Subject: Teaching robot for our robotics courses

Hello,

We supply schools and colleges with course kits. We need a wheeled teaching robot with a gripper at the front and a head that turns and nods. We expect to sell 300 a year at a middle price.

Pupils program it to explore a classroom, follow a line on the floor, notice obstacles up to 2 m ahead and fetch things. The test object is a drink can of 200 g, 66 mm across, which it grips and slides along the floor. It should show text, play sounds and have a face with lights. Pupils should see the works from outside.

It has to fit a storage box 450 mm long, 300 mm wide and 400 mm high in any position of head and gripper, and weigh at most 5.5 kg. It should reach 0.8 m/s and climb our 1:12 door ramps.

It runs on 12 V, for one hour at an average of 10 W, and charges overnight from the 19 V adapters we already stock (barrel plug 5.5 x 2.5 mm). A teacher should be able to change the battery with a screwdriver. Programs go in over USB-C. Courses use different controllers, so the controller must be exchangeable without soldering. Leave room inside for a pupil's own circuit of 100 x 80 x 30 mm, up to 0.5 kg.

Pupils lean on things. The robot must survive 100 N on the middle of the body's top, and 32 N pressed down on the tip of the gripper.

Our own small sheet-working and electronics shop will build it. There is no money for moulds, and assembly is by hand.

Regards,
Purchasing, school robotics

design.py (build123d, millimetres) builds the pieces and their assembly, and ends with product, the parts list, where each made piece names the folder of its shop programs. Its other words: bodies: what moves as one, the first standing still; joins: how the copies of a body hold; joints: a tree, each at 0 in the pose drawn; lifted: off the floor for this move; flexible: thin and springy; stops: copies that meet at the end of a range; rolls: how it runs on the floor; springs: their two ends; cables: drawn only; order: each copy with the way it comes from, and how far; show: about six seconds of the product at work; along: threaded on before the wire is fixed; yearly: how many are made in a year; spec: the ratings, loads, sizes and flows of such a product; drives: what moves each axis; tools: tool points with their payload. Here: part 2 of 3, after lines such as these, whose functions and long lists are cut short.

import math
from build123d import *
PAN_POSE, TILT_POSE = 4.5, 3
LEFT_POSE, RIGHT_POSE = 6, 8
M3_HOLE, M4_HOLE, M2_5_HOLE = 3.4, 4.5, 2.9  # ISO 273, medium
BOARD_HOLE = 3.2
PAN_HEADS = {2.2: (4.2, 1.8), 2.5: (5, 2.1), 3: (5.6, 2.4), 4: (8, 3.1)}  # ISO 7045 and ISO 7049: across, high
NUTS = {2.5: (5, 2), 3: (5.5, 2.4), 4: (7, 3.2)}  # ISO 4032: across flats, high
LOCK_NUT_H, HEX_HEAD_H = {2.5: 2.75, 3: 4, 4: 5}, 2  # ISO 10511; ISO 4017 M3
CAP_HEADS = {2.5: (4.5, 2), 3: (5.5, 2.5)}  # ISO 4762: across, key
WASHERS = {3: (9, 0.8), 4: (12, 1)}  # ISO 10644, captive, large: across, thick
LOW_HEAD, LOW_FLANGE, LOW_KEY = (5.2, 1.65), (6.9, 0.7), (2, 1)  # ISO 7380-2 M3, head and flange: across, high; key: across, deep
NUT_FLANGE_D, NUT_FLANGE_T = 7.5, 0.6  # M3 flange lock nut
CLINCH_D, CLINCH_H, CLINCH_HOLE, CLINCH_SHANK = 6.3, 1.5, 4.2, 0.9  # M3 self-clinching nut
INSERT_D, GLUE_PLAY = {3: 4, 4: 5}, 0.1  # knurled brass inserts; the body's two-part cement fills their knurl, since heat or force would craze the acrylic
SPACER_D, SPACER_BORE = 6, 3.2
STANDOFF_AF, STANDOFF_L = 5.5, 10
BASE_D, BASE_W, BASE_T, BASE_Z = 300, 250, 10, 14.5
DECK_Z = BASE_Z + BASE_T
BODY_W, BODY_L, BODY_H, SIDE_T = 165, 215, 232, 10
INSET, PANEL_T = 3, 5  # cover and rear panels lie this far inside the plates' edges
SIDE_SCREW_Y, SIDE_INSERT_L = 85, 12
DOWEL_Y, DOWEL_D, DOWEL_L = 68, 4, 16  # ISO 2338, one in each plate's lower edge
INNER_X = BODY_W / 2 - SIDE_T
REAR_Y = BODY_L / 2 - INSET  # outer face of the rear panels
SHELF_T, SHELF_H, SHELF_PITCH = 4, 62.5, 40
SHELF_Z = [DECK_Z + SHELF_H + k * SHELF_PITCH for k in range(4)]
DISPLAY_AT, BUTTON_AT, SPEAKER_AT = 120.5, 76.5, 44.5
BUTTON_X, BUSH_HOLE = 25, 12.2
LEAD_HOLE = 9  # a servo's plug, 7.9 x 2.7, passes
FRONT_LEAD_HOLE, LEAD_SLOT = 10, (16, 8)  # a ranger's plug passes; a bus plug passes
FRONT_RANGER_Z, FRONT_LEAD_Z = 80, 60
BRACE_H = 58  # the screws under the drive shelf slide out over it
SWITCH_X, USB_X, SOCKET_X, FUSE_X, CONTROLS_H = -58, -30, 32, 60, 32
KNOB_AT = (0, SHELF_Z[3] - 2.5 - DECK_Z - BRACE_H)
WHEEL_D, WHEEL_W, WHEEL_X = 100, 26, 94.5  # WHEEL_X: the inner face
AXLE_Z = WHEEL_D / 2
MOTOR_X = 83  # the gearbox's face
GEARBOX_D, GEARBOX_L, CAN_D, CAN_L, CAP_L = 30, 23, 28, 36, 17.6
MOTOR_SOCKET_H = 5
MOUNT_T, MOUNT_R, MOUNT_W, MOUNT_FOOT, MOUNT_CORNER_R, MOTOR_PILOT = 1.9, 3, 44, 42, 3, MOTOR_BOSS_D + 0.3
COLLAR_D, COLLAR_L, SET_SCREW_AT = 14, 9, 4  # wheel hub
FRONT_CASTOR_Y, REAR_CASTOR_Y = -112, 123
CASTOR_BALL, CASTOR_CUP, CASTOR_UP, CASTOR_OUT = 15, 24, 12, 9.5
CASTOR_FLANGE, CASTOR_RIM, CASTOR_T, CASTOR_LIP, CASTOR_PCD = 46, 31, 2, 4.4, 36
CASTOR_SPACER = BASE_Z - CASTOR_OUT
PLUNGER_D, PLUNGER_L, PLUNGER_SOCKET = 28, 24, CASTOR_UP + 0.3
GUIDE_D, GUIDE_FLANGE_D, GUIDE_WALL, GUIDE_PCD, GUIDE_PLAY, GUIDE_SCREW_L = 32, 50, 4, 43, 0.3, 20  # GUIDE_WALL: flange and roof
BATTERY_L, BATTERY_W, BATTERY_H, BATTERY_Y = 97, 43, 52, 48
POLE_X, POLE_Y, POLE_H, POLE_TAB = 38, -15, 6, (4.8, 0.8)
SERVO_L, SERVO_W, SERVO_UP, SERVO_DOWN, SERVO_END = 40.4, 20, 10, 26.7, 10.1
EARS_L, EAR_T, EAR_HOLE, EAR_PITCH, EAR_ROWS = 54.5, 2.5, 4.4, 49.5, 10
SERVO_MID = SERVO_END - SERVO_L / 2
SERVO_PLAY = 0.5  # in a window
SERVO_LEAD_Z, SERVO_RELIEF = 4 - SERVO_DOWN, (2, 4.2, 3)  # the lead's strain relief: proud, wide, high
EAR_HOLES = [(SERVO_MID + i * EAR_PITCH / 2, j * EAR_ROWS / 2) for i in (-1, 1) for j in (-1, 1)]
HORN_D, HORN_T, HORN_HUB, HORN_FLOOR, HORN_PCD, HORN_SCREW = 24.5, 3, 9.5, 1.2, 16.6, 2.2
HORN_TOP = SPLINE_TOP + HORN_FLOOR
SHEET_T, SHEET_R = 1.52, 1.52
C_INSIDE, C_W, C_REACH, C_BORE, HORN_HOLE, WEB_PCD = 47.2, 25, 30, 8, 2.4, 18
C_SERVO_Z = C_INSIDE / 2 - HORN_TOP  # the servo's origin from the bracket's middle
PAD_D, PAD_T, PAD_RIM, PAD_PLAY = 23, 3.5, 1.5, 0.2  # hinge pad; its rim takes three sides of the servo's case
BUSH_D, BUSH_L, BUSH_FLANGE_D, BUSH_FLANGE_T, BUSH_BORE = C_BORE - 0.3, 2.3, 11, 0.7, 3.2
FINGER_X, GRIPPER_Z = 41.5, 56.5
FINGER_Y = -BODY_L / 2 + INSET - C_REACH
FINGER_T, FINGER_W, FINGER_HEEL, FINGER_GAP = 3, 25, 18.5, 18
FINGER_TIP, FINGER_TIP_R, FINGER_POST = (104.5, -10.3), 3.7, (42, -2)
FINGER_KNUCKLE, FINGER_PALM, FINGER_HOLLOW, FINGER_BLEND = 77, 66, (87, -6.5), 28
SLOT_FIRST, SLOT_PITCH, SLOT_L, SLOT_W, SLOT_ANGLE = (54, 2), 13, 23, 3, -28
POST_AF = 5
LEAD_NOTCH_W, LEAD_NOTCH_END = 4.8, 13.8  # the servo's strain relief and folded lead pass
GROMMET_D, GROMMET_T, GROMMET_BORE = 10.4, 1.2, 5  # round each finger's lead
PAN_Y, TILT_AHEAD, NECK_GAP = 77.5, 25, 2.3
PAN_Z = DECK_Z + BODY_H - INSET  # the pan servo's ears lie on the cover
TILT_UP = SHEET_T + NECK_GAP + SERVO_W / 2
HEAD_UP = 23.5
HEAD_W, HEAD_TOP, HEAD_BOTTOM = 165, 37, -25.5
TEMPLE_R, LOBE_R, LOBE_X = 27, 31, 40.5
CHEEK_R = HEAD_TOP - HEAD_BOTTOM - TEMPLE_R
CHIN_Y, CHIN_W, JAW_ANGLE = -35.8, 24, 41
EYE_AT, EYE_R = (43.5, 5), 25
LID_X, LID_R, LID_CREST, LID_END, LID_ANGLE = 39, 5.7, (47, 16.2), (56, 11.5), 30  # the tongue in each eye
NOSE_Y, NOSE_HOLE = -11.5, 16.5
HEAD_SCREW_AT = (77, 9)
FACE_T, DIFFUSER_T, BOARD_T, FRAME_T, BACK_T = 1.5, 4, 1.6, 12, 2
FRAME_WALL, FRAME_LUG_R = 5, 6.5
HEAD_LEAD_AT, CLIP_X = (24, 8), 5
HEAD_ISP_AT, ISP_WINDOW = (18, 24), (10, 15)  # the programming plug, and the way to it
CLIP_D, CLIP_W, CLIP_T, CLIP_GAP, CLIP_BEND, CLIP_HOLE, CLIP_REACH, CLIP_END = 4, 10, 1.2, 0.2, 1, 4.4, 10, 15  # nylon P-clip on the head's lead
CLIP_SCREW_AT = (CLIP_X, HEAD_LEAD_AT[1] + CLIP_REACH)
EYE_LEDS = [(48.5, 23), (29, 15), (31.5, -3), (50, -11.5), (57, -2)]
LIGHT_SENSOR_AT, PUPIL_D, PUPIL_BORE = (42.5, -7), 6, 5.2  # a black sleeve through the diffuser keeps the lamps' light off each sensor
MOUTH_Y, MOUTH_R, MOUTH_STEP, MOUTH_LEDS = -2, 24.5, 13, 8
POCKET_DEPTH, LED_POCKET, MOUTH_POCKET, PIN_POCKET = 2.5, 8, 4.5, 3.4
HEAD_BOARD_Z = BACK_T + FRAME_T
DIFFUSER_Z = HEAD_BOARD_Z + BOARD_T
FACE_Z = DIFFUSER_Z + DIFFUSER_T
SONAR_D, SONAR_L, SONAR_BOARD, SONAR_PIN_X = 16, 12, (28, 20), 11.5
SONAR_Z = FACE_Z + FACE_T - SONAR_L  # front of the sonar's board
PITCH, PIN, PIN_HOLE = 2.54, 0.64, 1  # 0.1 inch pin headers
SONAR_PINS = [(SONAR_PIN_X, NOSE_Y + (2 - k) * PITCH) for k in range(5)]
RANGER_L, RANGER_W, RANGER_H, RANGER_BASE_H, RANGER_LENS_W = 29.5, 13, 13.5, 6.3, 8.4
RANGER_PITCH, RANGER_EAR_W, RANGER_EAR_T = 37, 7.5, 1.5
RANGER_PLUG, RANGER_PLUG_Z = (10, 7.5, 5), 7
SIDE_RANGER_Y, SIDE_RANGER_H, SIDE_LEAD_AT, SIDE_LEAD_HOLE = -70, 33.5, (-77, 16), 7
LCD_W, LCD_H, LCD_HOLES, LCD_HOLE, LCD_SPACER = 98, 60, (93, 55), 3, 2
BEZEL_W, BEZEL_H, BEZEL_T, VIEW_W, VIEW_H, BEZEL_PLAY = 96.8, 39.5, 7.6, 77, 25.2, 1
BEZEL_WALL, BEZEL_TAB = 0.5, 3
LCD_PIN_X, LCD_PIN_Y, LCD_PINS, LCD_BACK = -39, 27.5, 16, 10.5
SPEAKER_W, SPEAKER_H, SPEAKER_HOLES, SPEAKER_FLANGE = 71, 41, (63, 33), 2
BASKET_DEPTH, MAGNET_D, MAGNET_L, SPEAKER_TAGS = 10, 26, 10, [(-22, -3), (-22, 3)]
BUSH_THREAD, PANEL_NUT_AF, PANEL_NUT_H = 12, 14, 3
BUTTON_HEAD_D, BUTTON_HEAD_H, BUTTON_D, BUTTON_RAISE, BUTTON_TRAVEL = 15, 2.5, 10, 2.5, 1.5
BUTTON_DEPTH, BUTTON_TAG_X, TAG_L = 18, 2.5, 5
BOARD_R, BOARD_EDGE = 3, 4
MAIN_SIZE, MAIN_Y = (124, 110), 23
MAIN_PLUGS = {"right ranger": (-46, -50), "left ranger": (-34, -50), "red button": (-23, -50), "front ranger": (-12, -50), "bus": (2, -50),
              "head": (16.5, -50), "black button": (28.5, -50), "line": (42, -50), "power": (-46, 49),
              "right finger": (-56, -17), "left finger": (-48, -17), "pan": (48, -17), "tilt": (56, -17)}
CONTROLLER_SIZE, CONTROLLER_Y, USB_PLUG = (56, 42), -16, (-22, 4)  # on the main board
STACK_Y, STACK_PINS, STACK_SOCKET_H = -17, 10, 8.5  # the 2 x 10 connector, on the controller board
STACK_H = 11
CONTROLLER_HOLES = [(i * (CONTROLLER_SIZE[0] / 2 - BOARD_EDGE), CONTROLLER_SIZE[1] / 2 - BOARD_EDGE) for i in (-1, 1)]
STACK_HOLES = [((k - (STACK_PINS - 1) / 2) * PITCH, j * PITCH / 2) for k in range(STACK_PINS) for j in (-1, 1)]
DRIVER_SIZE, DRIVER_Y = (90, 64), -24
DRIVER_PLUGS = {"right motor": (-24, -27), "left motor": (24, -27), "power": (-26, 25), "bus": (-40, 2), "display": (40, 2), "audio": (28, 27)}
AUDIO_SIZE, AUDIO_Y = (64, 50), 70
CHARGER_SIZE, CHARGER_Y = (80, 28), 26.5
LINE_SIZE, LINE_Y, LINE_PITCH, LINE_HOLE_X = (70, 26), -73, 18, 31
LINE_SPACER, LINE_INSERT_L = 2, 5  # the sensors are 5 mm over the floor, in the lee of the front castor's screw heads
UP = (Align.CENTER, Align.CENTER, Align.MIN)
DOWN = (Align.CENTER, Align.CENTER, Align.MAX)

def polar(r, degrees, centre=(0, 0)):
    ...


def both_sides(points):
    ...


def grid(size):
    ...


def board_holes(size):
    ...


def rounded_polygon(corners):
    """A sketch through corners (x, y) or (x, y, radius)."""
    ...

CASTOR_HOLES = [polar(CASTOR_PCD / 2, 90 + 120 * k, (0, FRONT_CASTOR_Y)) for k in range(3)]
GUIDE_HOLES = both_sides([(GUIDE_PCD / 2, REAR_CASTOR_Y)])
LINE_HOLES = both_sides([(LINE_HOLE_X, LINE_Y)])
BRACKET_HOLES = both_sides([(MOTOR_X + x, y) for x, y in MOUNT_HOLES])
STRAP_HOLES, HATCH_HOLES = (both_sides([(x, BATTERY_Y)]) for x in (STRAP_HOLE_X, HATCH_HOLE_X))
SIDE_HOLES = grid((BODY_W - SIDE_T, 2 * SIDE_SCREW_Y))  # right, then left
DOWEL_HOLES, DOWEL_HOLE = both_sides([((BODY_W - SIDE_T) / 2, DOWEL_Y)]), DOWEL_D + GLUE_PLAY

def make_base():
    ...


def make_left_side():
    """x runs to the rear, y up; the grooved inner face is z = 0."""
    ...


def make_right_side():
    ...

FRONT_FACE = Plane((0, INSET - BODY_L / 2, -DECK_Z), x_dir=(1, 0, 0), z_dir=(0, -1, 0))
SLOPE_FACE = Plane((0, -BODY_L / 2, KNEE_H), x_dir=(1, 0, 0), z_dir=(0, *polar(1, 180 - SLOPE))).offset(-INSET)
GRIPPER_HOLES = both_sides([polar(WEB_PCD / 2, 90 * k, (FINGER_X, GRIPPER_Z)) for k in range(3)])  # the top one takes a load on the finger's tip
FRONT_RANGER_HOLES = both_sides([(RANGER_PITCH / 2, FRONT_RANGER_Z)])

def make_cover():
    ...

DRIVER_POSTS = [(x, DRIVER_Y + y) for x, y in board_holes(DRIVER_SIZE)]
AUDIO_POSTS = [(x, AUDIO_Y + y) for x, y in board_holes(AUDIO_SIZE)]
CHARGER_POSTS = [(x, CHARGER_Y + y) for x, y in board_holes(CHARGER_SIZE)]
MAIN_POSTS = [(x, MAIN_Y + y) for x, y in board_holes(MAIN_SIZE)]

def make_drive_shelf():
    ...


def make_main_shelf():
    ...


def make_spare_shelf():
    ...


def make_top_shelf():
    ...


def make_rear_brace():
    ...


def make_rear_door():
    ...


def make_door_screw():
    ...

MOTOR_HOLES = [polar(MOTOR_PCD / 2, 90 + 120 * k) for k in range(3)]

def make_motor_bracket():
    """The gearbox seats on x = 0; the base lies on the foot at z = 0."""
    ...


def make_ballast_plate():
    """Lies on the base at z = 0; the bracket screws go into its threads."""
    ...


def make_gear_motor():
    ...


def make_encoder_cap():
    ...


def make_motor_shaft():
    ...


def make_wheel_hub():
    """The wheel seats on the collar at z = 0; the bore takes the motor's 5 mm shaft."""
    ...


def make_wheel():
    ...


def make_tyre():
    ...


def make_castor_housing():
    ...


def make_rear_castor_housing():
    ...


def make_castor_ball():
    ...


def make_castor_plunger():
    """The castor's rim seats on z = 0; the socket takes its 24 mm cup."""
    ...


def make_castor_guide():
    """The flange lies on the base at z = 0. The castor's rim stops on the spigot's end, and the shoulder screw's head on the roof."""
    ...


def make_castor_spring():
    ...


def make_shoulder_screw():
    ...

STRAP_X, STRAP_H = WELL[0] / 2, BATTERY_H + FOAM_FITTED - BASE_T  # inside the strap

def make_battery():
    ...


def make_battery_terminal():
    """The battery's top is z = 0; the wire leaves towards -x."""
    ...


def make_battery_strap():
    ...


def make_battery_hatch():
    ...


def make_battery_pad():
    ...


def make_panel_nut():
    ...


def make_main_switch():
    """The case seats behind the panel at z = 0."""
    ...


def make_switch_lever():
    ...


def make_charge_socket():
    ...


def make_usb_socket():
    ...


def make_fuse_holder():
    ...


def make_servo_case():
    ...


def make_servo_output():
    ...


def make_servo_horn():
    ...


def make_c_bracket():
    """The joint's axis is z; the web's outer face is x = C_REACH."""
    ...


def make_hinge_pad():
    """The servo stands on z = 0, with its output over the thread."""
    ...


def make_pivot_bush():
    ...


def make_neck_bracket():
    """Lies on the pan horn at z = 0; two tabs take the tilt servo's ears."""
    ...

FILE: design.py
# ---------------------------------------------------------------- gripper

def tip_tangent(point, side):
    """Where a straight edge from point meets the finger's round tip."""
    away = math.degrees(math.atan2(point[1] - FINGER_TIP[1], point[0] - FINGER_TIP[0]))
    return polar(FINGER_TIP_R, away - side * math.degrees(math.acos(FINGER_TIP_R / math.dist(point, FINGER_TIP))), FINGER_TIP)


def make_finger_plate():
    half = FINGER_W / 2
    knuckle = (FINGER_KNUCKLE, half)
    blade = rounded_polygon([(-FINGER_HEEL, -half, 2), (FINGER_PALM, -half, FINGER_BLEND), (*FINGER_HOLLOW, FINGER_BLEND), tip_tangent(FINGER_HOLLOW, -1),
                             tip_tangent(knuckle, 1), (*knuckle, FINGER_BLEND), (-FINGER_HEEL, half, 2)])
    with BuildPart() as plate:
        with BuildSketch():
            add(blade)
            with Locations(FINGER_TIP):
                Circle(FINGER_TIP_R)
            with Locations((-SERVO_MID, 0)):
                RectangleRounded(SERVO_L + SERVO_PLAY, SERVO_W + SERVO_PLAY, 1, mode=Mode.SUBTRACT)
            SlotOverall(2 * LEAD_NOTCH_END, LEAD_NOTCH_W, mode=Mode.SUBTRACT)
            with Locations(*[(-x, y) for x, y in EAR_HOLES]):
                Circle(M3_HOLE / 2, mode=Mode.SUBTRACT)
            with Locations(FINGER_TIP, FINGER_POST):
                Circle(M2_5_HOLE / 2, mode=Mode.SUBTRACT)
            with Locations(*[(SLOT_FIRST[0] + k * SLOT_PITCH, SLOT_FIRST[1]) for k in range(3)]):
                SlotOverall(SLOT_L, SLOT_W, rotation=SLOT_ANGLE, mode=Mode.SUBTRACT)
        extrude(amount=FINGER_T)
    return plate.part


def make_grommet():
    """Goes through the cover and a C bracket's web."""
    with BuildPart() as grommet:
        with Locations((0, 0, -PANEL_T - GROMMET_T), (0, 0, SHEET_T)):
            Cylinder(GROMMET_D / 2, GROMMET_T, align=UP)
        with Locations((0, 0, -PANEL_T - GROMMET_T)):
            Cylinder(LEAD_HOLE / 2, PANEL_T + SHEET_T + 2 * GROMMET_T, align=UP)
            Cylinder(GROMMET_BORE / 2, PANEL_T + SHEET_T + 2 * GROMMET_T, align=UP, mode=Mode.SUBTRACT)
    return grommet.part


# ---------------------------------------------------------------- head

HEAD_SCREWS = both_sides([HEAD_SCREW_AT])
MOUTH_SPAN = MOUTH_STEP * (MOUTH_LEDS - 1)


def face_outline():
    """Two lobes, and a notch between them that touches both."""
    x, lobe = HEAD_W / 2, (LOBE_X, HEAD_BOTTOM + LOBE_R)
    notch_r = (lobe[0] ** 2 + lobe[1] ** 2 - LOBE_R ** 2) / (2 * (LOBE_R - lobe[1]))
    meet = polar(notch_r, math.degrees(math.atan2(lobe[1] + notch_r, lobe[0])), (0, -notch_r))
    with BuildSketch() as outline:
        with BuildLine():
            RadiusArc((0, 0), meet, notch_r)
            RadiusArc(meet, (LOBE_X, HEAD_BOTTOM), -LOBE_R)
            Line((LOBE_X, HEAD_BOTTOM), (x - CHEEK_R, HEAD_BOTTOM))
            RadiusArc((x - CHEEK_R, HEAD_BOTTOM), (x, HEAD_BOTTOM + CHEEK_R), -CHEEK_R)
            RadiusArc((x, HEAD_TOP - TEMPLE_R), (x - TEMPLE_R, HEAD_TOP), -TEMPLE_R)
            Polyline((x - TEMPLE_R, HEAD_TOP), (0, HEAD_TOP), (0, 0))
        make_face()
        mirror(about=Plane.YZ)
    return outline.sketch


def head_outline():
    """The face with the chin that the layers behind it have."""
    face, jaw = face_outline(), polar(LOBE_R, JAW_ANGLE, (CHIN_W / 2, CHIN_Y))
    with BuildSketch() as outline:
        add(face)
        Polygon((-CHIN_W / 2, CHIN_Y), (CHIN_W / 2, CHIN_Y), jaw, (jaw[0], EYE_AT[1]), (-jaw[0], EYE_AT[1]), (-jaw[0], jaw[1]), align=None)
        fillet([v for v in outline.vertices() if v.Y < CHIN_Y + 0.01 or CHIN_W < abs(v.X) < LOBE_X - 1], 3.5)
    return outline.sketch


def make_face_plate():
    outline, y = face_outline(), EYE_AT[1]
    corner = polar(EYE_R, LID_ANGLE, LID_END)
    with BuildSketch() as eyes:
        with Locations(EYE_AT):
            Circle(EYE_R)
        with BuildLine():
            Polyline(LID_END, corner, (corner[0], y), (LID_X, y))
            CenterArc((LID_X, y + LID_R), LID_R, 90, 180)
            ThreePointArc((LID_X, y + 2 * LID_R), LID_CREST, LID_END)
        make_face(mode=Mode.SUBTRACT)
        mirror(about=Plane.YZ)
    with BuildPart() as plate:
        with BuildSketch():
            add(outline)
            add(eyes.sketch, mode=Mode.SUBTRACT)
            with Locations(*HEAD_SCREWS):
                Circle(M3_HOLE / 2, mode=Mode.SUBTRACT)
        extrude(amount=FACE_T)
    return plate.part


def diffuser_pockets():
    """Room for the lamps and the sonar's pins."""
    with BuildSketch() as pockets:
        with Locations(*both_sides(EYE_LEDS)):
            Circle(LED_POCKET / 2)
        with BuildLine(mode=Mode.PRIVATE):
            smile = CenterArc((0, MOUTH_Y), MOUTH_R, -90 - MOUTH_SPAN / 2, MOUTH_SPAN)
        SlotArc(smile, MOUTH_POCKET)
        with Locations((SONAR_PIN_X, NOSE_Y)):
            SlotCenterToCenter(4 * PITCH, PIN_POCKET, rotation=90)
    return pockets.sketch


def make_diffuser():
    outline, pockets = head_outline(), diffuser_pockets()
    with BuildPart() as diffuser:
        with BuildSketch():
            add(outline)
            with Locations(*HEAD_SCREWS):
                Circle(M3_HOLE / 2, mode=Mode.SUBTRACT)
            with Locations(*both_sides([LIGHT_SENSOR_AT])):
                Circle((PUPIL_D + GLUE_PLAY) / 2, mode=Mode.SUBTRACT)
            with Locations((0, NOSE_Y)):
                Circle(NOSE_HOLE / 2, mode=Mode.SUBTRACT)
        extrude(amount=DIFFUSER_T)
        extrude(pockets, amount=POCKET_DEPTH, dir=(0, 0, 1), mode=Mode.SUBTRACT)
    return diffuser.part


def make_pupil_sleeve():
    with BuildPart() as sleeve:
        Cylinder(PUPIL_D / 2, DIFFUSER_T, align=UP)
        Cylinder(PUPIL_BORE / 2, DIFFUSER_T, align=UP, mode=Mode.SUBTRACT)
    return sleeve.part


def make_head_board():
    outline = head_outline()
    with BuildPart() as board:
        with BuildSketch():
            add(outline)
            with Locations(*HEAD_SCREWS):
                Circle(BOARD_HOLE / 2, mode=Mode.SUBTRACT)
            with Locations((0, NOSE_Y)):
                Circle(NOSE_HOLE / 2, mode=Mode.SUBTRACT)
            with Locations(*SONAR_PINS):
                Circle(PIN_HOLE / 2, mode=Mode.SUBTRACT)
        extrude(amount=BOARD_T)
    return board.part


def head_spacer_ring():
    outline = head_outline()
    with BuildSketch() as room:
        add(outline)
        offset(amount=-FRAME_WALL)
        with Locations(*HEAD_SCREWS):
            Circle(FRAME_LUG_R, mode=Mode.SUBTRACT)
    with BuildSketch() as ring:
        add(outline)
        add(room.sketch, mode=Mode.SUBTRACT)
    return ring.sketch


def make_head_spacer():
    ring = head_spacer_ring()
    with BuildPart() as spacer:
        extrude(ring, amount=FRAME_T, dir=(0, 0, 1))
        with Locations(*HEAD_SCREWS):
            Cylinder(M3_HOLE / 2, FRAME_T, align=UP, mode=Mode.SUBTRACT)
    return spacer.part


def make_head_back():
    outline = head_outline()
    with BuildPart() as back:
        with BuildSketch():
            add(outline)
            with Locations(*HEAD_SCREWS, *both_sides([(WEB_PCD / 2, -HEAD_UP)])):
                Circle(M3_HOLE / 2, mode=Mode.SUBTRACT)
            with Locations(HEAD_LEAD_AT):
                SlotOverall(*LEAD_SLOT, mode=Mode.SUBTRACT)
            with Locations(HEAD_ISP_AT):
                RectangleRounded(*ISP_WINDOW, 1.5, mode=Mode.SUBTRACT)
            with Locations(CLIP_SCREW_AT):
                Circle(M4_HOLE / 2, mode=Mode.SUBTRACT)
        extrude(amount=BACK_T)
    return back.part


def make_lead_clip():
    """Lies on z = 0; the lead runs along y above x = 0."""
    r, b = (CLIP_D + CLIP_T) / 2, CLIP_BEND + CLIP_T / 2  # to the middle of the band: the loop, the upper leg's bend
    loop_z, leg_z = r + CLIP_T / 2, 1.5 * CLIP_T + CLIP_GAP
    fall = math.degrees(math.asin((loop_z - leg_z - b) / (r + b)))
    bend_x = polar(r + b, fall)[0]
    with BuildPart() as clip:
        with BuildLine(Plane.XZ) as path:
            Line((CLIP_END, CLIP_T / 2), (0, CLIP_T / 2))
            CenterArc((0, loop_z), r, -90, -270 - fall)
            CenterArc((bend_x, leg_z + b), b, 180 - fall, 90 + fall)
            Line((bend_x, leg_z), (CLIP_END, leg_z))
        with BuildSketch(Plane((CLIP_END, 0, CLIP_T / 2), x_dir=(0, 1, 0), z_dir=(-1, 0, 0))):
            Rectangle(CLIP_W, CLIP_T)
        sweep(path=path.line)
        with Locations((CLIP_REACH, 0)):
            Cylinder(CLIP_HOLE / 2, CLIP_W, mode=Mode.SUBTRACT)
        fillet(clip.edges().filter_by(Axis.Z).group_by(Axis.X)[-1], 0.4 * CLIP_W)
    return clip.part


def make_sonar():
    """z = 0 is the front of its board."""
    gap = HEAD_BOARD_Z - SONAR_Z
    with BuildPart() as sonar:
        with Locations((0, NOSE_Y)):
            Box(*SONAR_BOARD, BOARD_T, align=DOWN)
            Cylinder(SONAR_D / 2, SONAR_L, align=UP)
        with BuildSketch(Plane.XY.offset(SONAR_L)):  # the transducer's mesh lies behind its rim
            with Locations((0, NOSE_Y)):
                Circle(SONAR_D / 2 - 1.5)
                Circle(SONAR_D / 4, mode=Mode.SUBTRACT)
                Circle(SONAR_D / 4 - 0.8)
        extrude(amount=-0.8, mode=Mode.SUBTRACT)
        with Locations((SONAR_PIN_X, NOSE_Y)):
            Box(PITCH, 5 * PITCH, gap, align=UP)
        with Locations(*SONAR_PINS):
            Box(PIN, PIN, gap + BOARD_T + 1, align=UP)
    return sonar.part


# ---------------------------------------------------------------- boards, display, speaker, buttons, rangers

def plain_board(size, screws, pins=()):
    with BuildPart() as board:
        with BuildSketch():
            RectangleRounded(*size, BOARD_R)
            with Locations(*screws):
                Circle(BOARD_HOLE / 2, mode=Mode.SUBTRACT)
            if pins:
                with Locations(*pins):
                    Circle(PIN_HOLE / 2, mode=Mode.SUBTRACT)
        extrude(amount=BOARD_T)
    return board.part


MAIN_HOLES = board_holes(MAIN_SIZE) + [(x, CONTROLLER_Y + y) for x, y in CONTROLLER_HOLES]


def make_main_board():
    return plain_board(MAIN_SIZE, MAIN_HOLES, [(x, CONTROLLER_Y + STACK_Y + y) for x, y in STACK_HOLES])


def make_controller_board():
    return plain_board(CONTROLLER_SIZE, CONTROLLER_HOLES, [(x, STACK_Y + y) for x, y in STACK_HOLES])


def make_motor_board():
    return plain_board(DRIVER_SIZE, board_holes(DRIVER_SIZE))


def make_audio_board():
    return plain_board(AUDIO_SIZE, board_holes(AUDIO_SIZE))


def make_charger_board():
    return plain_board(CHARGER_SIZE, board_holes(CHARGER_SIZE))


def make_line_board():
    return plain_board(LINE_SIZE, both_sides([(LINE_HOLE_X, 0)]))


def make_stack_socket():
    with BuildPart() as socket:
        Box(STACK_PINS * PITCH, 2 * PITCH, STACK_SOCKET_H, align=UP)
        with Locations(*STACK_HOLES):
            Box(PIN, PIN / 2, 3, align=DOWN)
            with Locations((0, 0, STACK_SOCKET_H)):
                Box(0.9, 0.9, 6.5, align=DOWN, mode=Mode.SUBTRACT)
    return socket.part


def make_stack_header():
    """Hangs under its board, whose underside is z = 0."""
    bar = STACK_H - STACK_SOCKET_H
    with BuildPart() as header:
        Box(STACK_PINS * PITCH, 2 * PITCH, bar, align=DOWN)
        with Locations(*[(x, y, 3) for x, y in STACK_HOLES]):
            Box(PIN, PIN, 3 + bar + 6, align=DOWN)
    return header.part


BEZEL_TABS = [(i * BEZEL_W / 3, j * (BEZEL_H - BEZEL_WALL) / 2) for i in (-1, 0, 1) for j in (-1, 1)]  # twisted behind the board


def make_display_board():
    with BuildPart() as board:
        with BuildSketch():
            Rectangle(LCD_W, LCD_H)
            with Locations(*grid(LCD_HOLES)):
                Circle(LCD_HOLE / 2, mode=Mode.SUBTRACT)
            with Locations(*[(LCD_PIN_X + PITCH * k, LCD_PIN_Y) for k in range(LCD_PINS)]):
                Circle(PIN_HOLE / 2, mode=Mode.SUBTRACT)
            with Locations(*BEZEL_TABS):
                Rectangle(BEZEL_TAB, BEZEL_WALL, mode=Mode.SUBTRACT)
        extrude(amount=-BOARD_T)
    return board.part


def make_display_bezel():
    with BuildPart() as bezel:
        Box(BEZEL_W, BEZEL_H, BEZEL_T, align=UP)
        fillet(bezel.edges().group_by(Axis.Z)[-1], 0.8)
        Box(BEZEL_W - 2 * BEZEL_WALL, BEZEL_H - 2 * BEZEL_WALL, BEZEL_T - 1, align=UP, mode=Mode.SUBTRACT)
        with Locations(*BEZEL_TABS):
            Box(BEZEL_TAB, BEZEL_WALL, BOARD_T, align=DOWN)
            with Locations((0, 0, -BOARD_T)):
                Box(BEZEL_TAB, BEZEL_TAB, BEZEL_WALL, align=DOWN)
        Box(VIEW_W, VIEW_H, BEZEL_T, align=UP, mode=Mode.SUBTRACT)
        with Locations(*[(0, j * (VIEW_H + BEZEL_H) / 4, BEZEL_T) for j in (-1, 1)]):  # pressed beads
            Box(BEZEL_W - 8, 1.2, 0.4, align=DOWN, mode=Mode.SUBTRACT)
    return bezel.part


def make_display_screen():
    with BuildPart() as screen:
        Box(BEZEL_W - 2 * BEZEL_WALL, BEZEL_H - 2 * BEZEL_WALL, BEZEL_T - 1, align=UP)
        with Locations((0, 0, BEZEL_T - 1)):
            with GridLocations(3.55, 5.35, 20, 4):  # fields of dots
                Box(2.95, 4.75, 0.2, align=UP)
    return screen.part


BACKPACK_X, BACKPACK_Y, BACKPACK_Z = LCD_PIN_X + (LCD_PINS - 1) * PITCH / 2, LCD_PIN_Y - 7.7, -2 * BOARD_T - 2.5


def make_display_backpack():
    with BuildPart() as backpack:
        with Locations((BACKPACK_X, LCD_PIN_Y, -BOARD_T)):
            Box(LCD_PINS * PITCH, 2.5, 2.5, align=DOWN)
        with Locations(*[(LCD_PIN_X + PITCH * k, LCD_PIN_Y, 0.7) for k in range(LCD_PINS)]):
            Box(PIN, PIN, 8.2, align=DOWN)
        with Locations((BACKPACK_X, BACKPACK_Y, BACKPACK_Z)):
            Box(41.5, 19, BOARD_T, align=UP)
            with Locations((7, -1)):  # contrast trimmer
                Box(6.5, 6.5, LCD_BACK + BACKPACK_Z, align=DOWN)
            with Locations((-6, -1)):  # port expander
                Box(7.5, 10.3, 2.4, align=DOWN)
            with Locations((18, -2)):  # four-way bus socket
                Box(5, 4 * PITCH, LCD_BACK + BACKPACK_Z, align=DOWN)
    return backpack.part


def make_speaker():
    """The flange seats behind the cover at z = 0."""
    back = SPEAKER_FLANGE + BASKET_DEPTH
    with BuildPart() as speaker:
        with BuildSketch():
            RectangleRounded(SPEAKER_W, SPEAKER_H, 4)
            with Locations(*grid(SPEAKER_HOLES)):
                Circle(M3_HOLE / 2, mode=Mode.SUBTRACT)
        extrude(amount=-SPEAKER_FLANGE)
        with BuildSketch(Plane.XY.offset(-SPEAKER_FLANGE)):  # basket
            SlotOverall(SPEAKER_W - 6, SPEAKER_H - 5)
        extrude(amount=-BASKET_DEPTH, taper=35)
        with Locations((0, 0, -back)):
            Cylinder(MAGNET_D / 2, MAGNET_L, align=DOWN)
        with BuildSketch():  # cone
            SlotOverall(SPEAKER_W - 6, SPEAKER_H - 5)
        extrude(amount=-BASKET_DEPTH + 2, taper=55, mode=Mode.SUBTRACT)
        with Locations(*[(x, y, 1 - back) for x, y in SPEAKER_TAGS]):
            Box(0.5, 2.8, TAG_L + 1, align=DOWN)
    return speaker.part


def make_button_body():
    with BuildPart() as body:
        Cylinder(BUTTON_HEAD_D / 2, BUTTON_HEAD_H, align=UP)
        chamfer(body.edges().sort_by(Axis.Z)[-1], 1)
        Cylinder(BUSH_THREAD / 2, 12, align=DOWN)
        Cylinder(BUSH_THREAD / 2 - 1, BUTTON_DEPTH, align=DOWN)  # switch block
        with Locations(*[(i * BUTTON_TAG_X, 0, -BUTTON_DEPTH) for i in (-1, 1)]):
            Box(0.5, 2.2, TAG_L, align=DOWN)
        with Locations((0, 0, -BUTTON_TRAVEL)):
            Cylinder(BUTTON_D / 2 + 0.1, 2 * BUTTON_HEAD_H, align=UP, mode=Mode.SUBTRACT)
    return body.part


def make_button_cap():
    with BuildPart() as cap:
        Cylinder(BUTTON_D / 2, BUTTON_HEAD_H + BUTTON_RAISE, align=UP)
        fillet(cap.edges().sort_by(Axis.Z)[-1], 1)
    return cap.part


def make_ranger():
    with BuildPart() as ranger:
        with BuildSketch():
            SlotCenterToCenter(RANGER_PITCH, RANGER_EAR_W)
            with Locations(*both_sides([(RANGER_PITCH / 2, 0)])):
                Circle(BOARD_HOLE / 2, mode=Mode.SUBTRACT)
        extrude(amount=RANGER_EAR_T)
        Box(RANGER_L, RANGER_W, RANGER_BASE_H, align=UP)
        Box(RANGER_L, RANGER_LENS_W, RANGER_H, align=UP)
        with Locations((0, -RANGER_W / 2, RANGER_BASE_H / 2)):  # the board's tongue, which carries the plug
            Box(RANGER_PLUG[0], RANGER_PLUG[1], RANGER_PLUG_Z - (RANGER_PLUG[2] + RANGER_BASE_H) / 2, align=UP)
        with BuildSketch(Plane.XY.offset(RANGER_H)):  # emitter and detector windows
            with Locations((-10, 0)):
                Circle(3)
            with Locations((6, 0)):
                Rectangle(15, 6)
        extrude(amount=-2, mode=Mode.SUBTRACT)
        with Locations((-10, 0, RANGER_H - 3), (10, 0, RANGER_H - 3)):  # lenses
            Sphere(2.7)
        with Locations((-4.5, 0, RANGER_H)):
            Box(2, RANGER_LENS_W, 3, align=DOWN, mode=Mode.SUBTRACT)
    return ranger.part


def make_ranger_plug():
    with BuildPart() as plug:  # three-way, 2 mm pitch
        with Locations((0, -(RANGER_W + RANGER_PLUG[1]) / 2, RANGER_PLUG_Z)):
            Box(*RANGER_PLUG)
            with Locations((0, -1, RANGER_PLUG[2] / 2)):
                Box(3, RANGER_PLUG[1] - 2, 1.2, mode=Mode.SUBTRACT)
    return plug.part


# ---------------------------------------------------------------- fasteners

def make_pan_screw(d, length):
    head_d, head_h = PAN_HEADS[d]
    with BuildPart() as screw:
        Cylinder(head_d / 2, head_h, align=UP)
        fillet(screw.edges().sort_by(Axis.Z)[-1], head_h / 2)
        Cylinder(d / 2, length, align=DOWN)
        chamfer(screw.edges().sort_by(Axis.Z)[0], 0.12 * d)
        with Locations((0, 0, head_h)):  # cross recess
            Box(head_d / 2, d / 5, head_h / 2, align=DOWN, mode=Mode.SUBTRACT)
            Box(d / 5, head_d / 2, head_h / 2, align=DOWN, mode=Mode.SUBTRACT)
    return screw.part


def make_washer_screw(d, length):
    """A pan head screw with a captive washer, which bears on z = 0."""
    washer_d, washer_t = WASHERS[d]
    pan = make_pan_screw(d, length)
    with BuildPart() as screw:
        with Locations((0, 0, washer_t)):
            add(pan)
        Cylinder(washer_d / 2, washer_t, align=UP)
    return screw.part


def make_guide_screw():
    """ISO 7380-2 M3 x 20: its low head stays off the floor when the rear castor is on its stop."""
    (head_d, head_h), (flange_d, flange_t), (key, key_depth) = LOW_HEAD, LOW_FLANGE, LOW_KEY
    with BuildPart() as screw:
        Cylinder(head_d / 2, head_h, align=UP)
        fillet(screw.edges().sort_by(Axis.Z)[-1], head_h / 2)
        Cylinder(flange_d / 2, flange_t, align=UP)
        Cylinder(3 / 2, GUIDE_SCREW_L, align=DOWN)
        chamfer(screw.edges().sort_by(Axis.Z)[0], 0.36)
        with BuildSketch(Plane.XY.offset(head_h)):
            RegularPolygon(key / 2, 6, major_radius=False)
        extrude(amount=-key_depth, mode=Mode.SUBTRACT)
    return screw.part


def make_cap_screw(d, length):
    head_d, key = CAP_HEADS[d]
    with BuildPart() as screw:
        Cylinder(head_d / 2, d, align=UP)
        chamfer(screw.edges().sort_by(Axis.Z)[-1], d / 10)
        Cylinder(d / 2, length, align=DOWN)
        with BuildSketch(Plane.XY.offset(d)):
            RegularPolygon(key / 2, 6, major_radius=False)
        extrude(amount=-0.55 * d, mode=Mode.SUBTRACT)
    return screw.part


def make_set_screw():
    with BuildPart() as screw:  # ISO 4026 M3 x 5
        Cylinder(3 / 2, 5, align=DOWN)
        chamfer(screw.edges().sort_by(Axis.Z)[0], 0.36)
        with BuildSketch():
            RegularPolygon(0.75, 6, major_radius=False)
        extrude(amount=-2, mode=Mode.SUBTRACT)
    return screw.part


def make_hexagon(flats, length, thread):
    """A nut, or a standoff that is tapped right through."""
    with BuildPart() as hexagon:
        Cylinder(0.59 * flats, length, align=UP)
        chamfer(hexagon.edges().filter_by(GeomType.CIRCLE), 0.07 * flats)
        with BuildSketch():
            RegularPolygon(flats / 2, 6, major_radius=False, rotation=30)
            Circle(thread / 2, mode=Mode.SUBTRACT)
        extrude(amount=length, mode=Mode.INTERSECT)
    return hexagon.part


def make_lock_nut(d):
    flats, height = NUTS[d]
    hexagon = make_hexagon(flats, height, d)
    with BuildPart() as nut:
        add(hexagon)
        with Locations((0, 0, height)):  # the collar with its nylon ring
            Cone(0.47 * flats, 0.4 * flats, LOCK_NUT_H[d] - height, align=UP)
        Cylinder(d / 2, LOCK_NUT_H[d], align=UP, mode=Mode.SUBTRACT)
    return nut.part


def make_flange_nut():
    lock_nut = make_lock_nut(3)
    with BuildPart() as nut:
        with Locations((0, 0, NUT_FLANGE_T)):
            add(lock_nut)
        Cylinder(NUT_FLANGE_D / 2, NUT_FLANGE_T, align=UP)
        Cylinder(3 / 2, NUT_FLANGE_T, align=UP, mode=Mode.SUBTRACT)
    return nut.part


def make_clinch_nut():
    with BuildPart() as nut:
        Cylinder(CLINCH_D / 2, CLINCH_H, align=UP)
        Cylinder(CLINCH_HOLE / 2, CLINCH_SHANK, align=DOWN)
        Cylinder(3 / 2, 2 * CLINCH_H, mode=Mode.SUBTRACT)
    return nut.part


def make_insert(d, length):
    with BuildPart() as insert:
        Cylinder(INSERT_D[d] / 2, length, align=DOWN)
        Cylinder(d / 2, length, align=DOWN, mode=Mode.SUBTRACT)
    return insert.part


def make_dowel():
    with BuildPart() as dowel:
        Cylinder(DOWEL_D / 2, DOWEL_L, align=UP)
        chamfer(dowel.edges().filter_by(GeomType.CIRCLE), 0.4)
    return dowel.part


def make_pivot_screw():
    """ISO 4017 M3 x 6: a flat spanner reaches it between a finger's bracket and the base."""
    head = make_hexagon(NUTS[3][0], HEX_HEAD_H, 3)
    with BuildPart() as screw:
        add(head)
        with Locations((0, 0, HEX_HEAD_H)):
            Cylinder(3 / 2, HEX_HEAD_H + 6, align=DOWN)
        chamfer(screw.edges().sort_by(Axis.Z)[0], 0.36)
    return screw.part


def make_spacer(length):
    with BuildPart() as spacer:
        Cylinder(SPACER_D / 2, length, align=UP)
        Cylinder(SPACER_BORE / 2, length, align=UP, mode=Mode.SUBTRACT)
    return spacer.part


# ---------------------------------------------------------------- places

FLIP = Rot(180, 0, 0)
DECK = Pos(0, 0, DECK_Z)
FRONT, CHEST = DECK * FRONT_FACE.location, DECK * SLOPE_FACE.location
DISPLAY = CHEST * Pos(0, DISPLAY_AT, -PANEL_T - LCD_SPACER)
SPEAKER = CHEST * Pos(0, SPEAKER_AT, -PANEL_T)
BUTTONS = [CHEST * Pos(side * BUTTON_X, BUTTON_AT) for side in (-1, 1)]  # red, black
SIDES = (1, -1)  # left, right
AXLES = [Plane((side * MOTOR_X, 0, AXLE_Z), x_dir=(0, side, 0), z_dir=(side, 0, 0)).location for side in SIDES]
WHEELS = [axle * Pos(0, 0, WHEEL_X - MOTOR_X) for axle in AXLES]
CASTORS = [Pos(0, y, CASTOR_OUT) * Rot(0, 0, 90) for y in (FRONT_CASTOR_Y, REAR_CASTOR_Y)]
PLUNGER_TOP = CASTORS[1] * Pos(0, 0, PLUNGER_L)
BATTERY = Pos(0, BATTERY_Y, BASE_Z)
TERMINALS = [BATTERY * Pos(side * POLE_X, POLE_Y, BATTERY_H) * Rot(0, 0, turn) for side, turn in zip(SIDES, (0, 180))]  # plus, minus
REAR = Pos(0, REAR_Y, DECK_Z) * Rot(90, 0, 0)  # z runs in from the rear panels' outer face
SWITCH = REAR * Pos(SWITCH_X, CONTROLS_H, PANEL_T) * FLIP * Rot(0, 0, 90)
SOCKET, FUSE, USB = (REAR * Pos(x, CONTROLS_H) * FLIP for x in (SOCKET_X, FUSE_X, USB_X))
KNOB = REAR * Pos(0, BRACE_H) * Pos(*KNOB_AT) * FLIP
RANGERS = [Plane((side * BODY_W / 2, SIDE_RANGER_Y, DECK_Z + SIDE_RANGER_H), x_dir=(0, side, 0), z_dir=(side, 0, 0)).location for side in SIDES]
RANGERS.append(FRONT * Pos(0, FRONT_RANGER_Z))

POSTS = [Pos(x, y, SHELF_Z[level]) for level, posts in ((0, DRIVER_POSTS), (0, AUDIO_POSTS), (0, CHARGER_POSTS), (1, MAIN_POSTS)) for x, y in posts]
DRIVER, AUDIO, CHARGER, MAIN = (Pos(0, y, SHELF_Z[level] + SHELF_T + STANDOFF_L) for level, y in ((0, DRIVER_Y), (0, AUDIO_Y), (0, CHARGER_Y), (1, MAIN_Y)))
CONTROLLER = MAIN * Pos(0, CONTROLLER_Y, BOARD_T + STACK_H)
LINE = Pos(0, LINE_Y, BASE_Z - LINE_SPACER) * FLIP

PAN_SERVO = Pos(0, PAN_Y, PAN_Z) * Rot(0, 0, 180)
NECK = Pos(0, PAN_Y, PAN_Z + HORN_TOP) * Rot(0, 0, PAN_POSE)
TILT_AXIS = NECK * Plane((0, -TILT_AHEAD, TILT_UP), x_dir=(0, -1, 0), z_dir=(1, 0, 0)).location
HEAD = NECK * Pos(0, -TILT_AHEAD, TILT_UP) * Rot(90 - TILT_POSE, 0, 0) * Pos(0, HEAD_UP, C_REACH)
# The three C bracket joints: left finger, right finger, tilt. A finger's servo case turns, and its horn stands still.
BRACKETS = [Pos(side * FINGER_X, FINGER_Y, GRIPPER_Z) * Rot(0, 0, 90) for side in SIDES] + [TILT_AXIS * Rot(0, 0, -TILT_POSE)]
CASES = [bracket * Pos(0, 0, C_SERVO_Z) * Rot(0, 0, turn) for bracket, turn in zip(BRACKETS, (LEFT_POSE, -RIGHT_POSE, TILT_POSE))]

HORNS = [bracket * Pos(0, 0, C_SERVO_Z) for bracket in BRACKETS] + [NECK * Pos(0, 0, -HORN_TOP)]
PIVOTS = [case * Pos(0, 0, -SERVO_DOWN - PAD_T) for case in CASES]
FINGERS = [case * Pos(0, 0, EAR_T - FINGER_GAP / 2) * turn for case, turn in zip(CASES, (Rot(0, 0, 180), Rot(0, 180, 0)))]  # midway between the plates
FINGER_POSTS = [finger * Pos(*at) for finger in FINGERS for at in (FINGER_POST, FINGER_TIP)]
WEB_HOLES = [BRACKETS[2] * Pos(C_REACH - SHEET_T, 0, i * WEB_PCD / 2) * Rot(0, -90, 0) for i in (-1, 1)]
CLIP = HEAD * Pos(CLIP_X, HEAD_LEAD_AT[1]) * Rot(0, 0, 90) * FLIP
SPEAKER_SCREWS = [grid(SPEAKER_HOLES)[k] for k in (0, 3)]

if __name__ == "__main__":
    m3 = {length: make_pan_screw(3, length) for length in (6, 8, 10, 12, 14, 16, 18, 25)}
    nut, panel_nut, clinch_nut = make_hexagon(*NUTS[3], 3), make_panel_nut(), make_clinch_nut()
    lock_nut, small_nut, flange_nut = make_lock_nut(3), make_lock_nut(2.5), make_flange_nut()
    side_screw, washer_screw, castor_screw = make_washer_screw(4, 18), make_washer_screw(3, 20), make_cap_screw(3, 25)
    display_screw, horn_screw = make_pan_screw(2.5, 12), make_pan_screw(HORN_SCREW, 4.5)
    set_screw, post_screw, pivot_screw, guide_screw = make_set_screw(), make_cap_screw(2.5, 8), make_pivot_screw(), make_guide_screw()
    side_insert, line_insert, dowel = make_insert(4, SIDE_INSERT_L), make_insert(3, LINE_INSERT_L), make_dowel()
    castor_spacer, line_spacer, display_spacer = (make_spacer(length) for length in (CASTOR_SPACER, LINE_SPACER, LCD_SPACER))
    standoff, stack_standoff = make_hexagon(STANDOFF_AF, STANDOFF_L, 3), make_hexagon(STANDOFF_AF, STACK_H, 3)
    motor_bracket, gear_motor, encoder_cap, motor_shaft = make_motor_bracket(), make_gear_motor(), make_encoder_cap(), make_motor_shaft()
    wheel_hub, wheel, tyre = make_wheel_hub(), make_wheel(), make_tyre()
    castor_ball, battery_terminal, pupil_sleeve = make_castor_ball(), make_battery_terminal(), make_pupil_sleeve()
    servo_case, servo_output, servo_horn = make_servo_case(), make_servo_output(), make_servo_horn()
    c_bracket, hinge_pad, pivot_bush = make_c_bracket(), make_hinge_pad(), make_pivot_bush()
    finger_plate, finger_post, grommet = make_finger_plate(), make_hexagon(POST_AF, FINGER_GAP, 2.5), make_grommet()
    ranger, ranger_plug, button_body, button_cap = make_ranger(), make_ranger_plug(), make_button_body(), make_button_cap()
    assembly = Compound(children=[
        Pos(0, 0, BASE_Z) * make_base(),  # Base-1
        DECK * Plane.YZ.offset(INNER_X).location * make_left_side(),  # Left side-1
        DECK * Plane.YZ.offset(-INNER_X).location * make_right_side(),  # Right side-1
        *[DECK * Pos(x, y) * FLIP * side_insert for x, y in SIDE_HOLES],  # Side insert
        *[DECK * Pos(x, y, -DOWEL_L / 2) * dowel for x, y in DOWEL_HOLES],  # Side dowel
        *[Pos(x, y, BASE_Z) * FLIP * side_screw for x, y in SIDE_HOLES],  # Side screw
        DECK * make_cover(),  # Cover-1
        Pos(0, 0, SHELF_Z[0]) * make_drive_shelf(),  # Drive shelf-1
        Pos(0, 0, SHELF_Z[1]) * make_main_shelf(),  # Main shelf-1
        Pos(0, 0, SHELF_Z[2]) * make_spare_shelf(),  # Spare shelf-1
        Pos(0, 0, SHELF_Z[3]) * make_top_shelf(),  # Top shelf-1
        REAR * make_rear_brace(),  # Rear brace-1
        REAR * Pos(0, BRACE_H) * make_rear_door(),  # Rear door-1
        KNOB * make_insert(4, PANEL_T),  # Door insert-1
        KNOB * make_door_screw(),  # Door screw-1

        *[Rot(0, 0, turn) * Pos(MOTOR_X, 0, BASE_Z) * motor_bracket for turn in (0, 180)],  # Motor bracket
        DECK * make_ballast_plate(),  # Ballast plate-1
        *[Pos(x, y, BASE_Z - MOUNT_T) * FLIP * m3[18] for x, y in BRACKET_HOLES],  # Bracket screw, thread lock
        *[axle * gear_motor for axle in AXLES],  # Gear motor
        *[axle * encoder_cap for axle in AXLES],  # Encoder cap
        *[axle * motor_shaft for axle in AXLES],  # Motor shaft
        *[axle * Pos(x, y, MOUNT_T) * m3[6] for axle in AXLES for x, y in MOTOR_HOLES],  # Motor screw, thread lock
        *[at * wheel_hub for at in WHEELS],  # Wheel hub
        *[at * Pos(0, COLLAR_D / 2, SET_SCREW_AT - COLLAR_L) * Rot(-90, 0, 0) * set_screw for at in WHEELS],  # Set screw, thread lock
        *[at * wheel for at in WHEELS],  # Wheel
        *[at * tyre for at in WHEELS],  # Tyre
        CASTORS[0] * make_castor_housing(),  # Castor housing-1
        CASTORS[0] * castor_ball,  # Castor ball-1
        *[Pos(x, y, CASTOR_OUT) * castor_spacer for x, y in CASTOR_HOLES],  # Front castor spacer
        *[Pos(x, y, CASTOR_OUT - CASTOR_T) * FLIP * castor_screw for x, y in CASTOR_HOLES],  # Castor screw
        *[DECK * Pos(x, y) * flange_nut for x, y in CASTOR_HOLES],  # Castor nut
        CASTORS[1] * make_rear_castor_housing(),  # Rear castor housing-1
        CASTORS[1] * castor_ball,  # Rear castor ball-1
        CASTORS[1] * make_castor_plunger(),  # Castor plunger-1
        PLUNGER_TOP * make_castor_spring(),  # Castor spring-1
        PLUNGER_TOP * make_shoulder_screw(),  # Shoulder screw, thread lock-1
        DECK * Pos(0, REAR_CASTOR_Y) * make_castor_guide(),  # Castor guide-1
        *[Pos(x, y, BASE_Z) * FLIP * guide_screw for x, y in GUIDE_HOLES],  # Guide screw
        *[DECK * Pos(x, y, GUIDE_WALL) * lock_nut for x, y in GUIDE_HOLES],  # Guide nut

        BATTERY * make_battery(),  # Battery-1
        *[at * battery_terminal for at in TERMINALS],  # Battery terminal
        DECK * Pos(0, BATTERY_Y) * make_battery_strap(),  # Battery strap-1
        DECK * Pos(0, BATTERY_Y, STRAP_H) * make_battery_pad(),  # Battery foam pad-1
        *[Pos(x, y, BASE_Z) * FLIP * washer_screw for x, y in STRAP_HOLES],  # Strap screw
        *[DECK * Pos(x, y, SHEET_T) * lock_nut for x, y in STRAP_HOLES],  # Strap nut
        BATTERY * Pos(0, 0, -SHEET_T) * make_battery_hatch(),  # Battery hatch-1
        *[Pos(x, y, BASE_Z - SHEET_T) * FLIP * m3[16] for x, y in HATCH_HOLES],  # Hatch screw
        *[DECK * Pos(x, y, SHEET_T) * clinch_nut for x, y in HATCH_HOLES],  # Hatch nut
        SWITCH * make_main_switch(),  # Main switch-1
        SWITCH * make_switch_lever(),  # Switch lever-1
        SOCKET * make_charge_socket(),  # Charge socket-1
        FUSE * make_fuse_holder(),  # Fuse holder-1
        USB * make_usb_socket(),  # USB socket-1
        *[at * Pos(0, 0, -PANEL_T) * FLIP * panel_nut for at in (SOCKET, FUSE, USB)],  # Panel nut
        SWITCH * Pos(0, 0, PANEL_T) * panel_nut,  # Panel nut-4

        DRIVER * make_motor_board(),  # Motor board-1
        AUDIO * make_audio_board(),  # Audio board-1
        CHARGER * make_charger_board(),  # Charger board-1
        MAIN * make_main_board(),  # Main board-1
        *[at * Pos(0, 0, SHELF_T) * standoff for at in POSTS],  # Board standoff
        *[at * FLIP * m3[8] for at in POSTS],  # Shelf screw
        *[at * Pos(0, 0, SHELF_T + STANDOFF_L + BOARD_T) * m3[6] for at in POSTS],  # Board screw
        CONTROLLER * make_controller_board(),  # Controller board-1
        CONTROLLER * Pos(0, STACK_Y, -STACK_H) * make_stack_socket(),  # Stack socket-1
        CONTROLLER * Pos(0, STACK_Y) * make_stack_header(),  # Stack header-1
        *[CONTROLLER * Pos(x, y, -STACK_H) * stack_standoff for x, y in CONTROLLER_HOLES],  # Stack standoff
        *[CONTROLLER * Pos(x, y, -STACK_H - BOARD_T) * FLIP * m3[6] for x, y in CONTROLLER_HOLES],  # Stack screw
        *[CONTROLLER * Pos(x, y, BOARD_T) * m3[6] for x, y in CONTROLLER_HOLES],  # Stack screw
        LINE * make_line_board(),  # Line sensor board-1
        *[Pos(x, y, BASE_Z) * FLIP * line_insert for x, y in LINE_HOLES],  # Line insert
        *[Pos(x, y, BASE_Z - LINE_SPACER) * line_spacer for x, y in LINE_HOLES],  # Line spacer
        *[Pos(x, y, BASE_Z - LINE_SPACER - BOARD_T) * FLIP * m3[8] for x, y in LINE_HOLES],  # Line screw

        DISPLAY * make_display_board(),  # Display board-1
        DISPLAY * make_display_bezel(),  # Display bezel-1
        DISPLAY * make_display_screen(),  # Display screen-1
        DISPLAY * make_display_backpack(),  # Display backpack-1
        *[DISPLAY * Pos(x, y) * display_spacer for x, y in grid(LCD_HOLES)],  # Display spacer
        *[DISPLAY * Pos(x, y, LCD_SPACER + PANEL_T) * display_screw for x, y in grid(LCD_HOLES)],  # Display screw
        *[DISPLAY * Pos(x, y, -BOARD_T) * FLIP * small_nut for x, y in grid(LCD_HOLES)],  # Display nut
        SPEAKER * make_speaker(),  # Speaker-1
        *[SPEAKER * Pos(x, y, PANEL_T) * m3[12] for x, y in SPEAKER_SCREWS],  # Speaker screw
        *[SPEAKER * Pos(x, y, -SPEAKER_FLANGE) * FLIP * lock_nut for x, y in SPEAKER_SCREWS],  # Speaker nut
        *[at * button_body for at in BUTTONS],  # Push button
        BUTTONS[0] * button_cap,  # Red button cap-1
        BUTTONS[1] * button_cap,  # Black button cap-1
        *[at * Pos(0, 0, -PANEL_T) * FLIP * panel_nut for at in BUTTONS],  # Button nut
        *[at * ranger for at in RANGERS],  # Infrared ranger
        *[at * ranger_plug for at in RANGERS],  # Ranger plug
        *[at * Pos(i * RANGER_PITCH / 2, 0, RANGER_EAR_T) * m3[18] for at in RANGERS[:2] for i in (-1, 1)],  # Ranger screw
        *[FRONT * Pos(x, z, RANGER_EAR_T) * m3[12] for x, z in FRONT_RANGER_HOLES],  # Front ranger screw
        *[at * Pos(i * RANGER_PITCH / 2, 0, -wall) * FLIP * flange_nut for at, wall in zip(RANGERS, (SIDE_T, SIDE_T, PANEL_T)) for i in (-1, 1)],  # Ranger nut

        *[at * servo_case for at in CASES + [PAN_SERVO]],  # Servo case
        *[at * servo_output for at in HORNS],  # Servo output
        *[at * servo_horn for at in HORNS],  # Servo horn
        *[at * Pos(0, 0, HORN_TOP) * m3[6] for at in HORNS],  # Spline screw
        *[at * Pos(0, i * HORN_PCD / 2, HORN_TOP + SHEET_T) * horn_screw for at in HORNS for i in (-1, 1)],  # Horn screw
        *[at * c_bracket for at in BRACKETS],  # C bracket
        *[at * Pos(0, 0, PAD_T) * hinge_pad for at in PIVOTS],  # Hinge pad
        *[at * pivot_bush for at in PIVOTS],  # Pivot bush
        *[at * Pos(0, 0, -BUSH_L - BUSH_FLANGE_T) * FLIP * pivot_screw for at in PIVOTS],  # Pivot screw, thread lock

        *[FRONT * Pos(x, z, SHEET_T) * m3[12] for x, z in GRIPPER_HOLES],  # Gripper screw
        *[FRONT * Pos(x, z, -PANEL_T) * FLIP * flange_nut for x, z in GRIPPER_HOLES],  # Gripper nut
        *[FRONT * Pos(side * FINGER_X, GRIPPER_Z) * grommet for side in SIDES],  # Cable grommet
        *[at * Pos(0, 0, z) * finger_plate for at, side in zip(FINGERS, SIDES) for z in (FINGER_GAP / 2, -FINGER_GAP / 2 - FINGER_T)[::side]],  # Finger plate
        *[at * Pos(0, 0, -FINGER_GAP / 2) * finger_post for at in FINGER_POSTS],  # Finger post
        *[at * Rot(turn, 0, 0) * Pos(0, 0, FINGER_GAP / 2 + FINGER_T) * post_screw for at, side in zip(FINGER_POSTS, (1, 1, -1, -1)) for turn in (0, 180)[::side]],  # Post screw, thread lock
        *[at * Pos(x, y, EAR_T + FINGER_T) * m3[10] for at in CASES[:2] for x, y in EAR_HOLES],  # Ear screw
        *[at * Pos(x, y) * FLIP * lock_nut for at in CASES[:2] for x, y in EAR_HOLES],  # Ear nut

        *[PAN_SERVO * Pos(x, y, EAR_T) * m3[14] for x, y in EAR_HOLES],  # Pan screw
        *[PAN_SERVO * Pos(x, y, -PANEL_T) * FLIP * flange_nut for x, y in EAR_HOLES],  # Pan nut
        NECK * make_neck_bracket(),  # Neck bracket-1
        *[CASES[2] * Pos(x, y) * FLIP * m3[10] for x, y in EAR_HOLES],  # Tilt screw
        *[CASES[2] * Pos(x, y, EAR_T + SHEET_T) * lock_nut for x, y in EAR_HOLES],  # Tilt nut
        HEAD * make_head_back(),  # Head back-1
        HEAD * Pos(0, 0, BACK_T) * make_head_spacer(),  # Head spacer-1
        HEAD * Pos(0, 0, HEAD_BOARD_Z) * make_head_board(),  # Head board-1
        HEAD * Pos(0, 0, SONAR_Z) * make_sonar(),  # Sonar-1
        HEAD * Pos(0, 0, DIFFUSER_Z) * make_diffuser(),  # Diffuser-1
        *[HEAD * Pos(x, y, DIFFUSER_Z) * pupil_sleeve for x, y in both_sides([LIGHT_SENSOR_AT])],  # Pupil sleeve
        HEAD * Pos(0, 0, FACE_Z) * make_face_plate(),  # Face plate-1
        *[HEAD * Pos(x, y) * FLIP * m3[25] for x, y in HEAD_SCREWS],  # Head screw
        *[HEAD * Pos(x, y, FACE_Z + FACE_T) * nut for x, y in HEAD_SCREWS],  # Head nut
        *[at * Pos(0, 0, -SHEET_T - BACK_T) * FLIP * m3[8] for at in WEB_HOLES],  # Back screw
        *[at * lock_nut for at in WEB_HOLES],  # Back nut
        CLIP * make_lead_clip(),  # Head lead clip-1
        CLIP * Pos(CLIP_REACH, 0, 2 * CLIP_T + CLIP_GAP) * make_pan_screw(4, 10),  # Clip screw-1
        HEAD * Pos(*CLIP_SCREW_AT, BACK_T) * make_lock_nut(4),  # Clip nut-1
    ])


# ---------------------------------------------------------------- cables


ABOVE, BELOW, AHEAD, BEHIND = (0, 0, 1), (0, 0, -1), (0, -1, 0), (0, 1, 0)
WRAP, FEED, POWER, WIRE = 4, 2.4, 2, 1.2  # across: a bundle in spiral wrap, and wires of 1.5, 0.75 and 0.25 mm2
BEND_R, CLIP_Z = 3 * WRAP + 1, -CLIP_T - CLIP_D / 2  # the head's lead, and its middle in the clip
XH_PITCH, VH_PITCH = 2.5, 3.96  # JST plugs
WRAPPED, RED_WIRE, BLACK_WIRE = "#e6b4bc plastic", "#b01818 plastic", "black plastic"
SERVO_WIRES = ("#f0c020 plastic", RED_WIRE, BLACK_WIRE)
RANGER_WIRES = ("white plastic", BLACK_WIRE, RED_WIRE)
MOTOR_WIRES = ("#502070 plastic", "#203890 plastic", "#20a060 plastic", "#583020 plastic", RED_WIRE, BLACK_WIRE)


def spot(place, x=0, y=0, z=0):
    return list((place * Pos(x, y, z)).position)


def way(place, x=0, y=0, z=1):
    return list((place * Pos(x, y, z)).position - place.position)


def via(point, heading=None, body="chassis"):
    return body, point, heading


def leaves(place, point, heading=ABOVE, body="chassis"):
    return via(spot(place, *point), way(place, *heading), body)


def enters(place, point, heading=ABOVE, body="chassis"):
    return leaves(place, point, [-k for k in heading], body)


def pin(plug, along=0):
    return plug[0] + along, plug[1], BOARD_T


def cable(d, finish, *points):
    """Where a point has no heading, the cable runs smoothly between its neighbours."""
    points = [point if isinstance(point[0], str) else via(point) for point in points]
    at, through = [Vector(*point[1]) for point in points], []
    for k, (body, _, heading) in enumerate(points):
        if heading is None:
            before, after = at[k] - at[k - 1], at[k + 1] - at[k]
            heading = before * (after.length / before.length) + after * (before.length / after.length)
        through.append([body, list(at[k]), list(Vector(*heading).normalized())])
    return {"d": d, "finish": finish, "through": through}


def ribbon(colours, *points):
    """Wires that lie side by side, as flat as they leave their first point."""
    across, wires = Vector(1, 0.1, 0), [cable(WIRE, colour, *points) for colour in colours]
    for stops in zip(*(wire["through"] for wire in wires)):
        heading = Vector(*stops[0][2])
        across = (across - heading * across.dot(heading)).normalized()
        for k, stop in enumerate(stops):
            stop[1] = list(Vector(*stop[1]) + across * WIRE * (k - (len(colours) - 1) / 2))
    return wires


def ranger_cables(k, name, hole, *route):
    """The wrap ends in the wall's hole; the three wires go on to the ranger's plug. In the side plates the contacts pass without their housing."""
    out, plug = way(RANGERS[k]), (0, -RANGER_W / 2 - RANGER_PLUG[1], RANGER_PLUG_Z)
    sag = (Vector(*hole) + Vector(*spot(RANGERS[k], *plug))) / 2 + Vector(*out) * 3
    return [cable(WRAP, WRAPPED, leaves(MAIN, pin(MAIN_PLUGS[name])), *route, via(hole, out)),
            *ribbon(RANGER_WIRES, via(hole, out), (sag.X, sag.Y, hole[2] - 1), enters(RANGERS[k], plug, AHEAD))]


def servo_lead(case, body):
    return leaves(case, (SERVO_END + SERVO_RELIEF[0], 0, SERVO_LEAD_Z), (1, 0, 0), body)


def finger_lead(k, name, *route):
    x, wall = SIDES[k] * FINGER_X, INSET - BODY_L / 2
    return ribbon(SERVO_WIRES, servo_lead(CASES[k], name), (x - SIDES[k] * 5, wall - 12, 36), (x - SIDES[k] * 10, wall - 11, 45), (x - SIDES[k] * 4, wall - 9, 54),
                 via((x, wall, GRIPPER_Z), BEHIND), via((x, wall + PANEL_T, GRIPPER_Z), BEHIND), *route, enters(MAIN, pin(MAIN_PLUGS[name])))


def motor_wires(k, name, arch_x):
    socket, plug = (0, GEARBOX_D / 2 + MOTOR_SOCKET_H, -GEARBOX_L - CAN_L - CAP_L / 2), DRIVER_PLUGS[name]
    return ribbon(MOTOR_WIRES, leaves(AXLES[k], socket, BEHIND), (SIDES[k] * 16, -14, 81), (arch_x, -70, 72), (arch_x, -91, 87), (arch_x, -80, 102), (plug[0], -61, 118),
                  enters(DRIVER, pin(plug)))
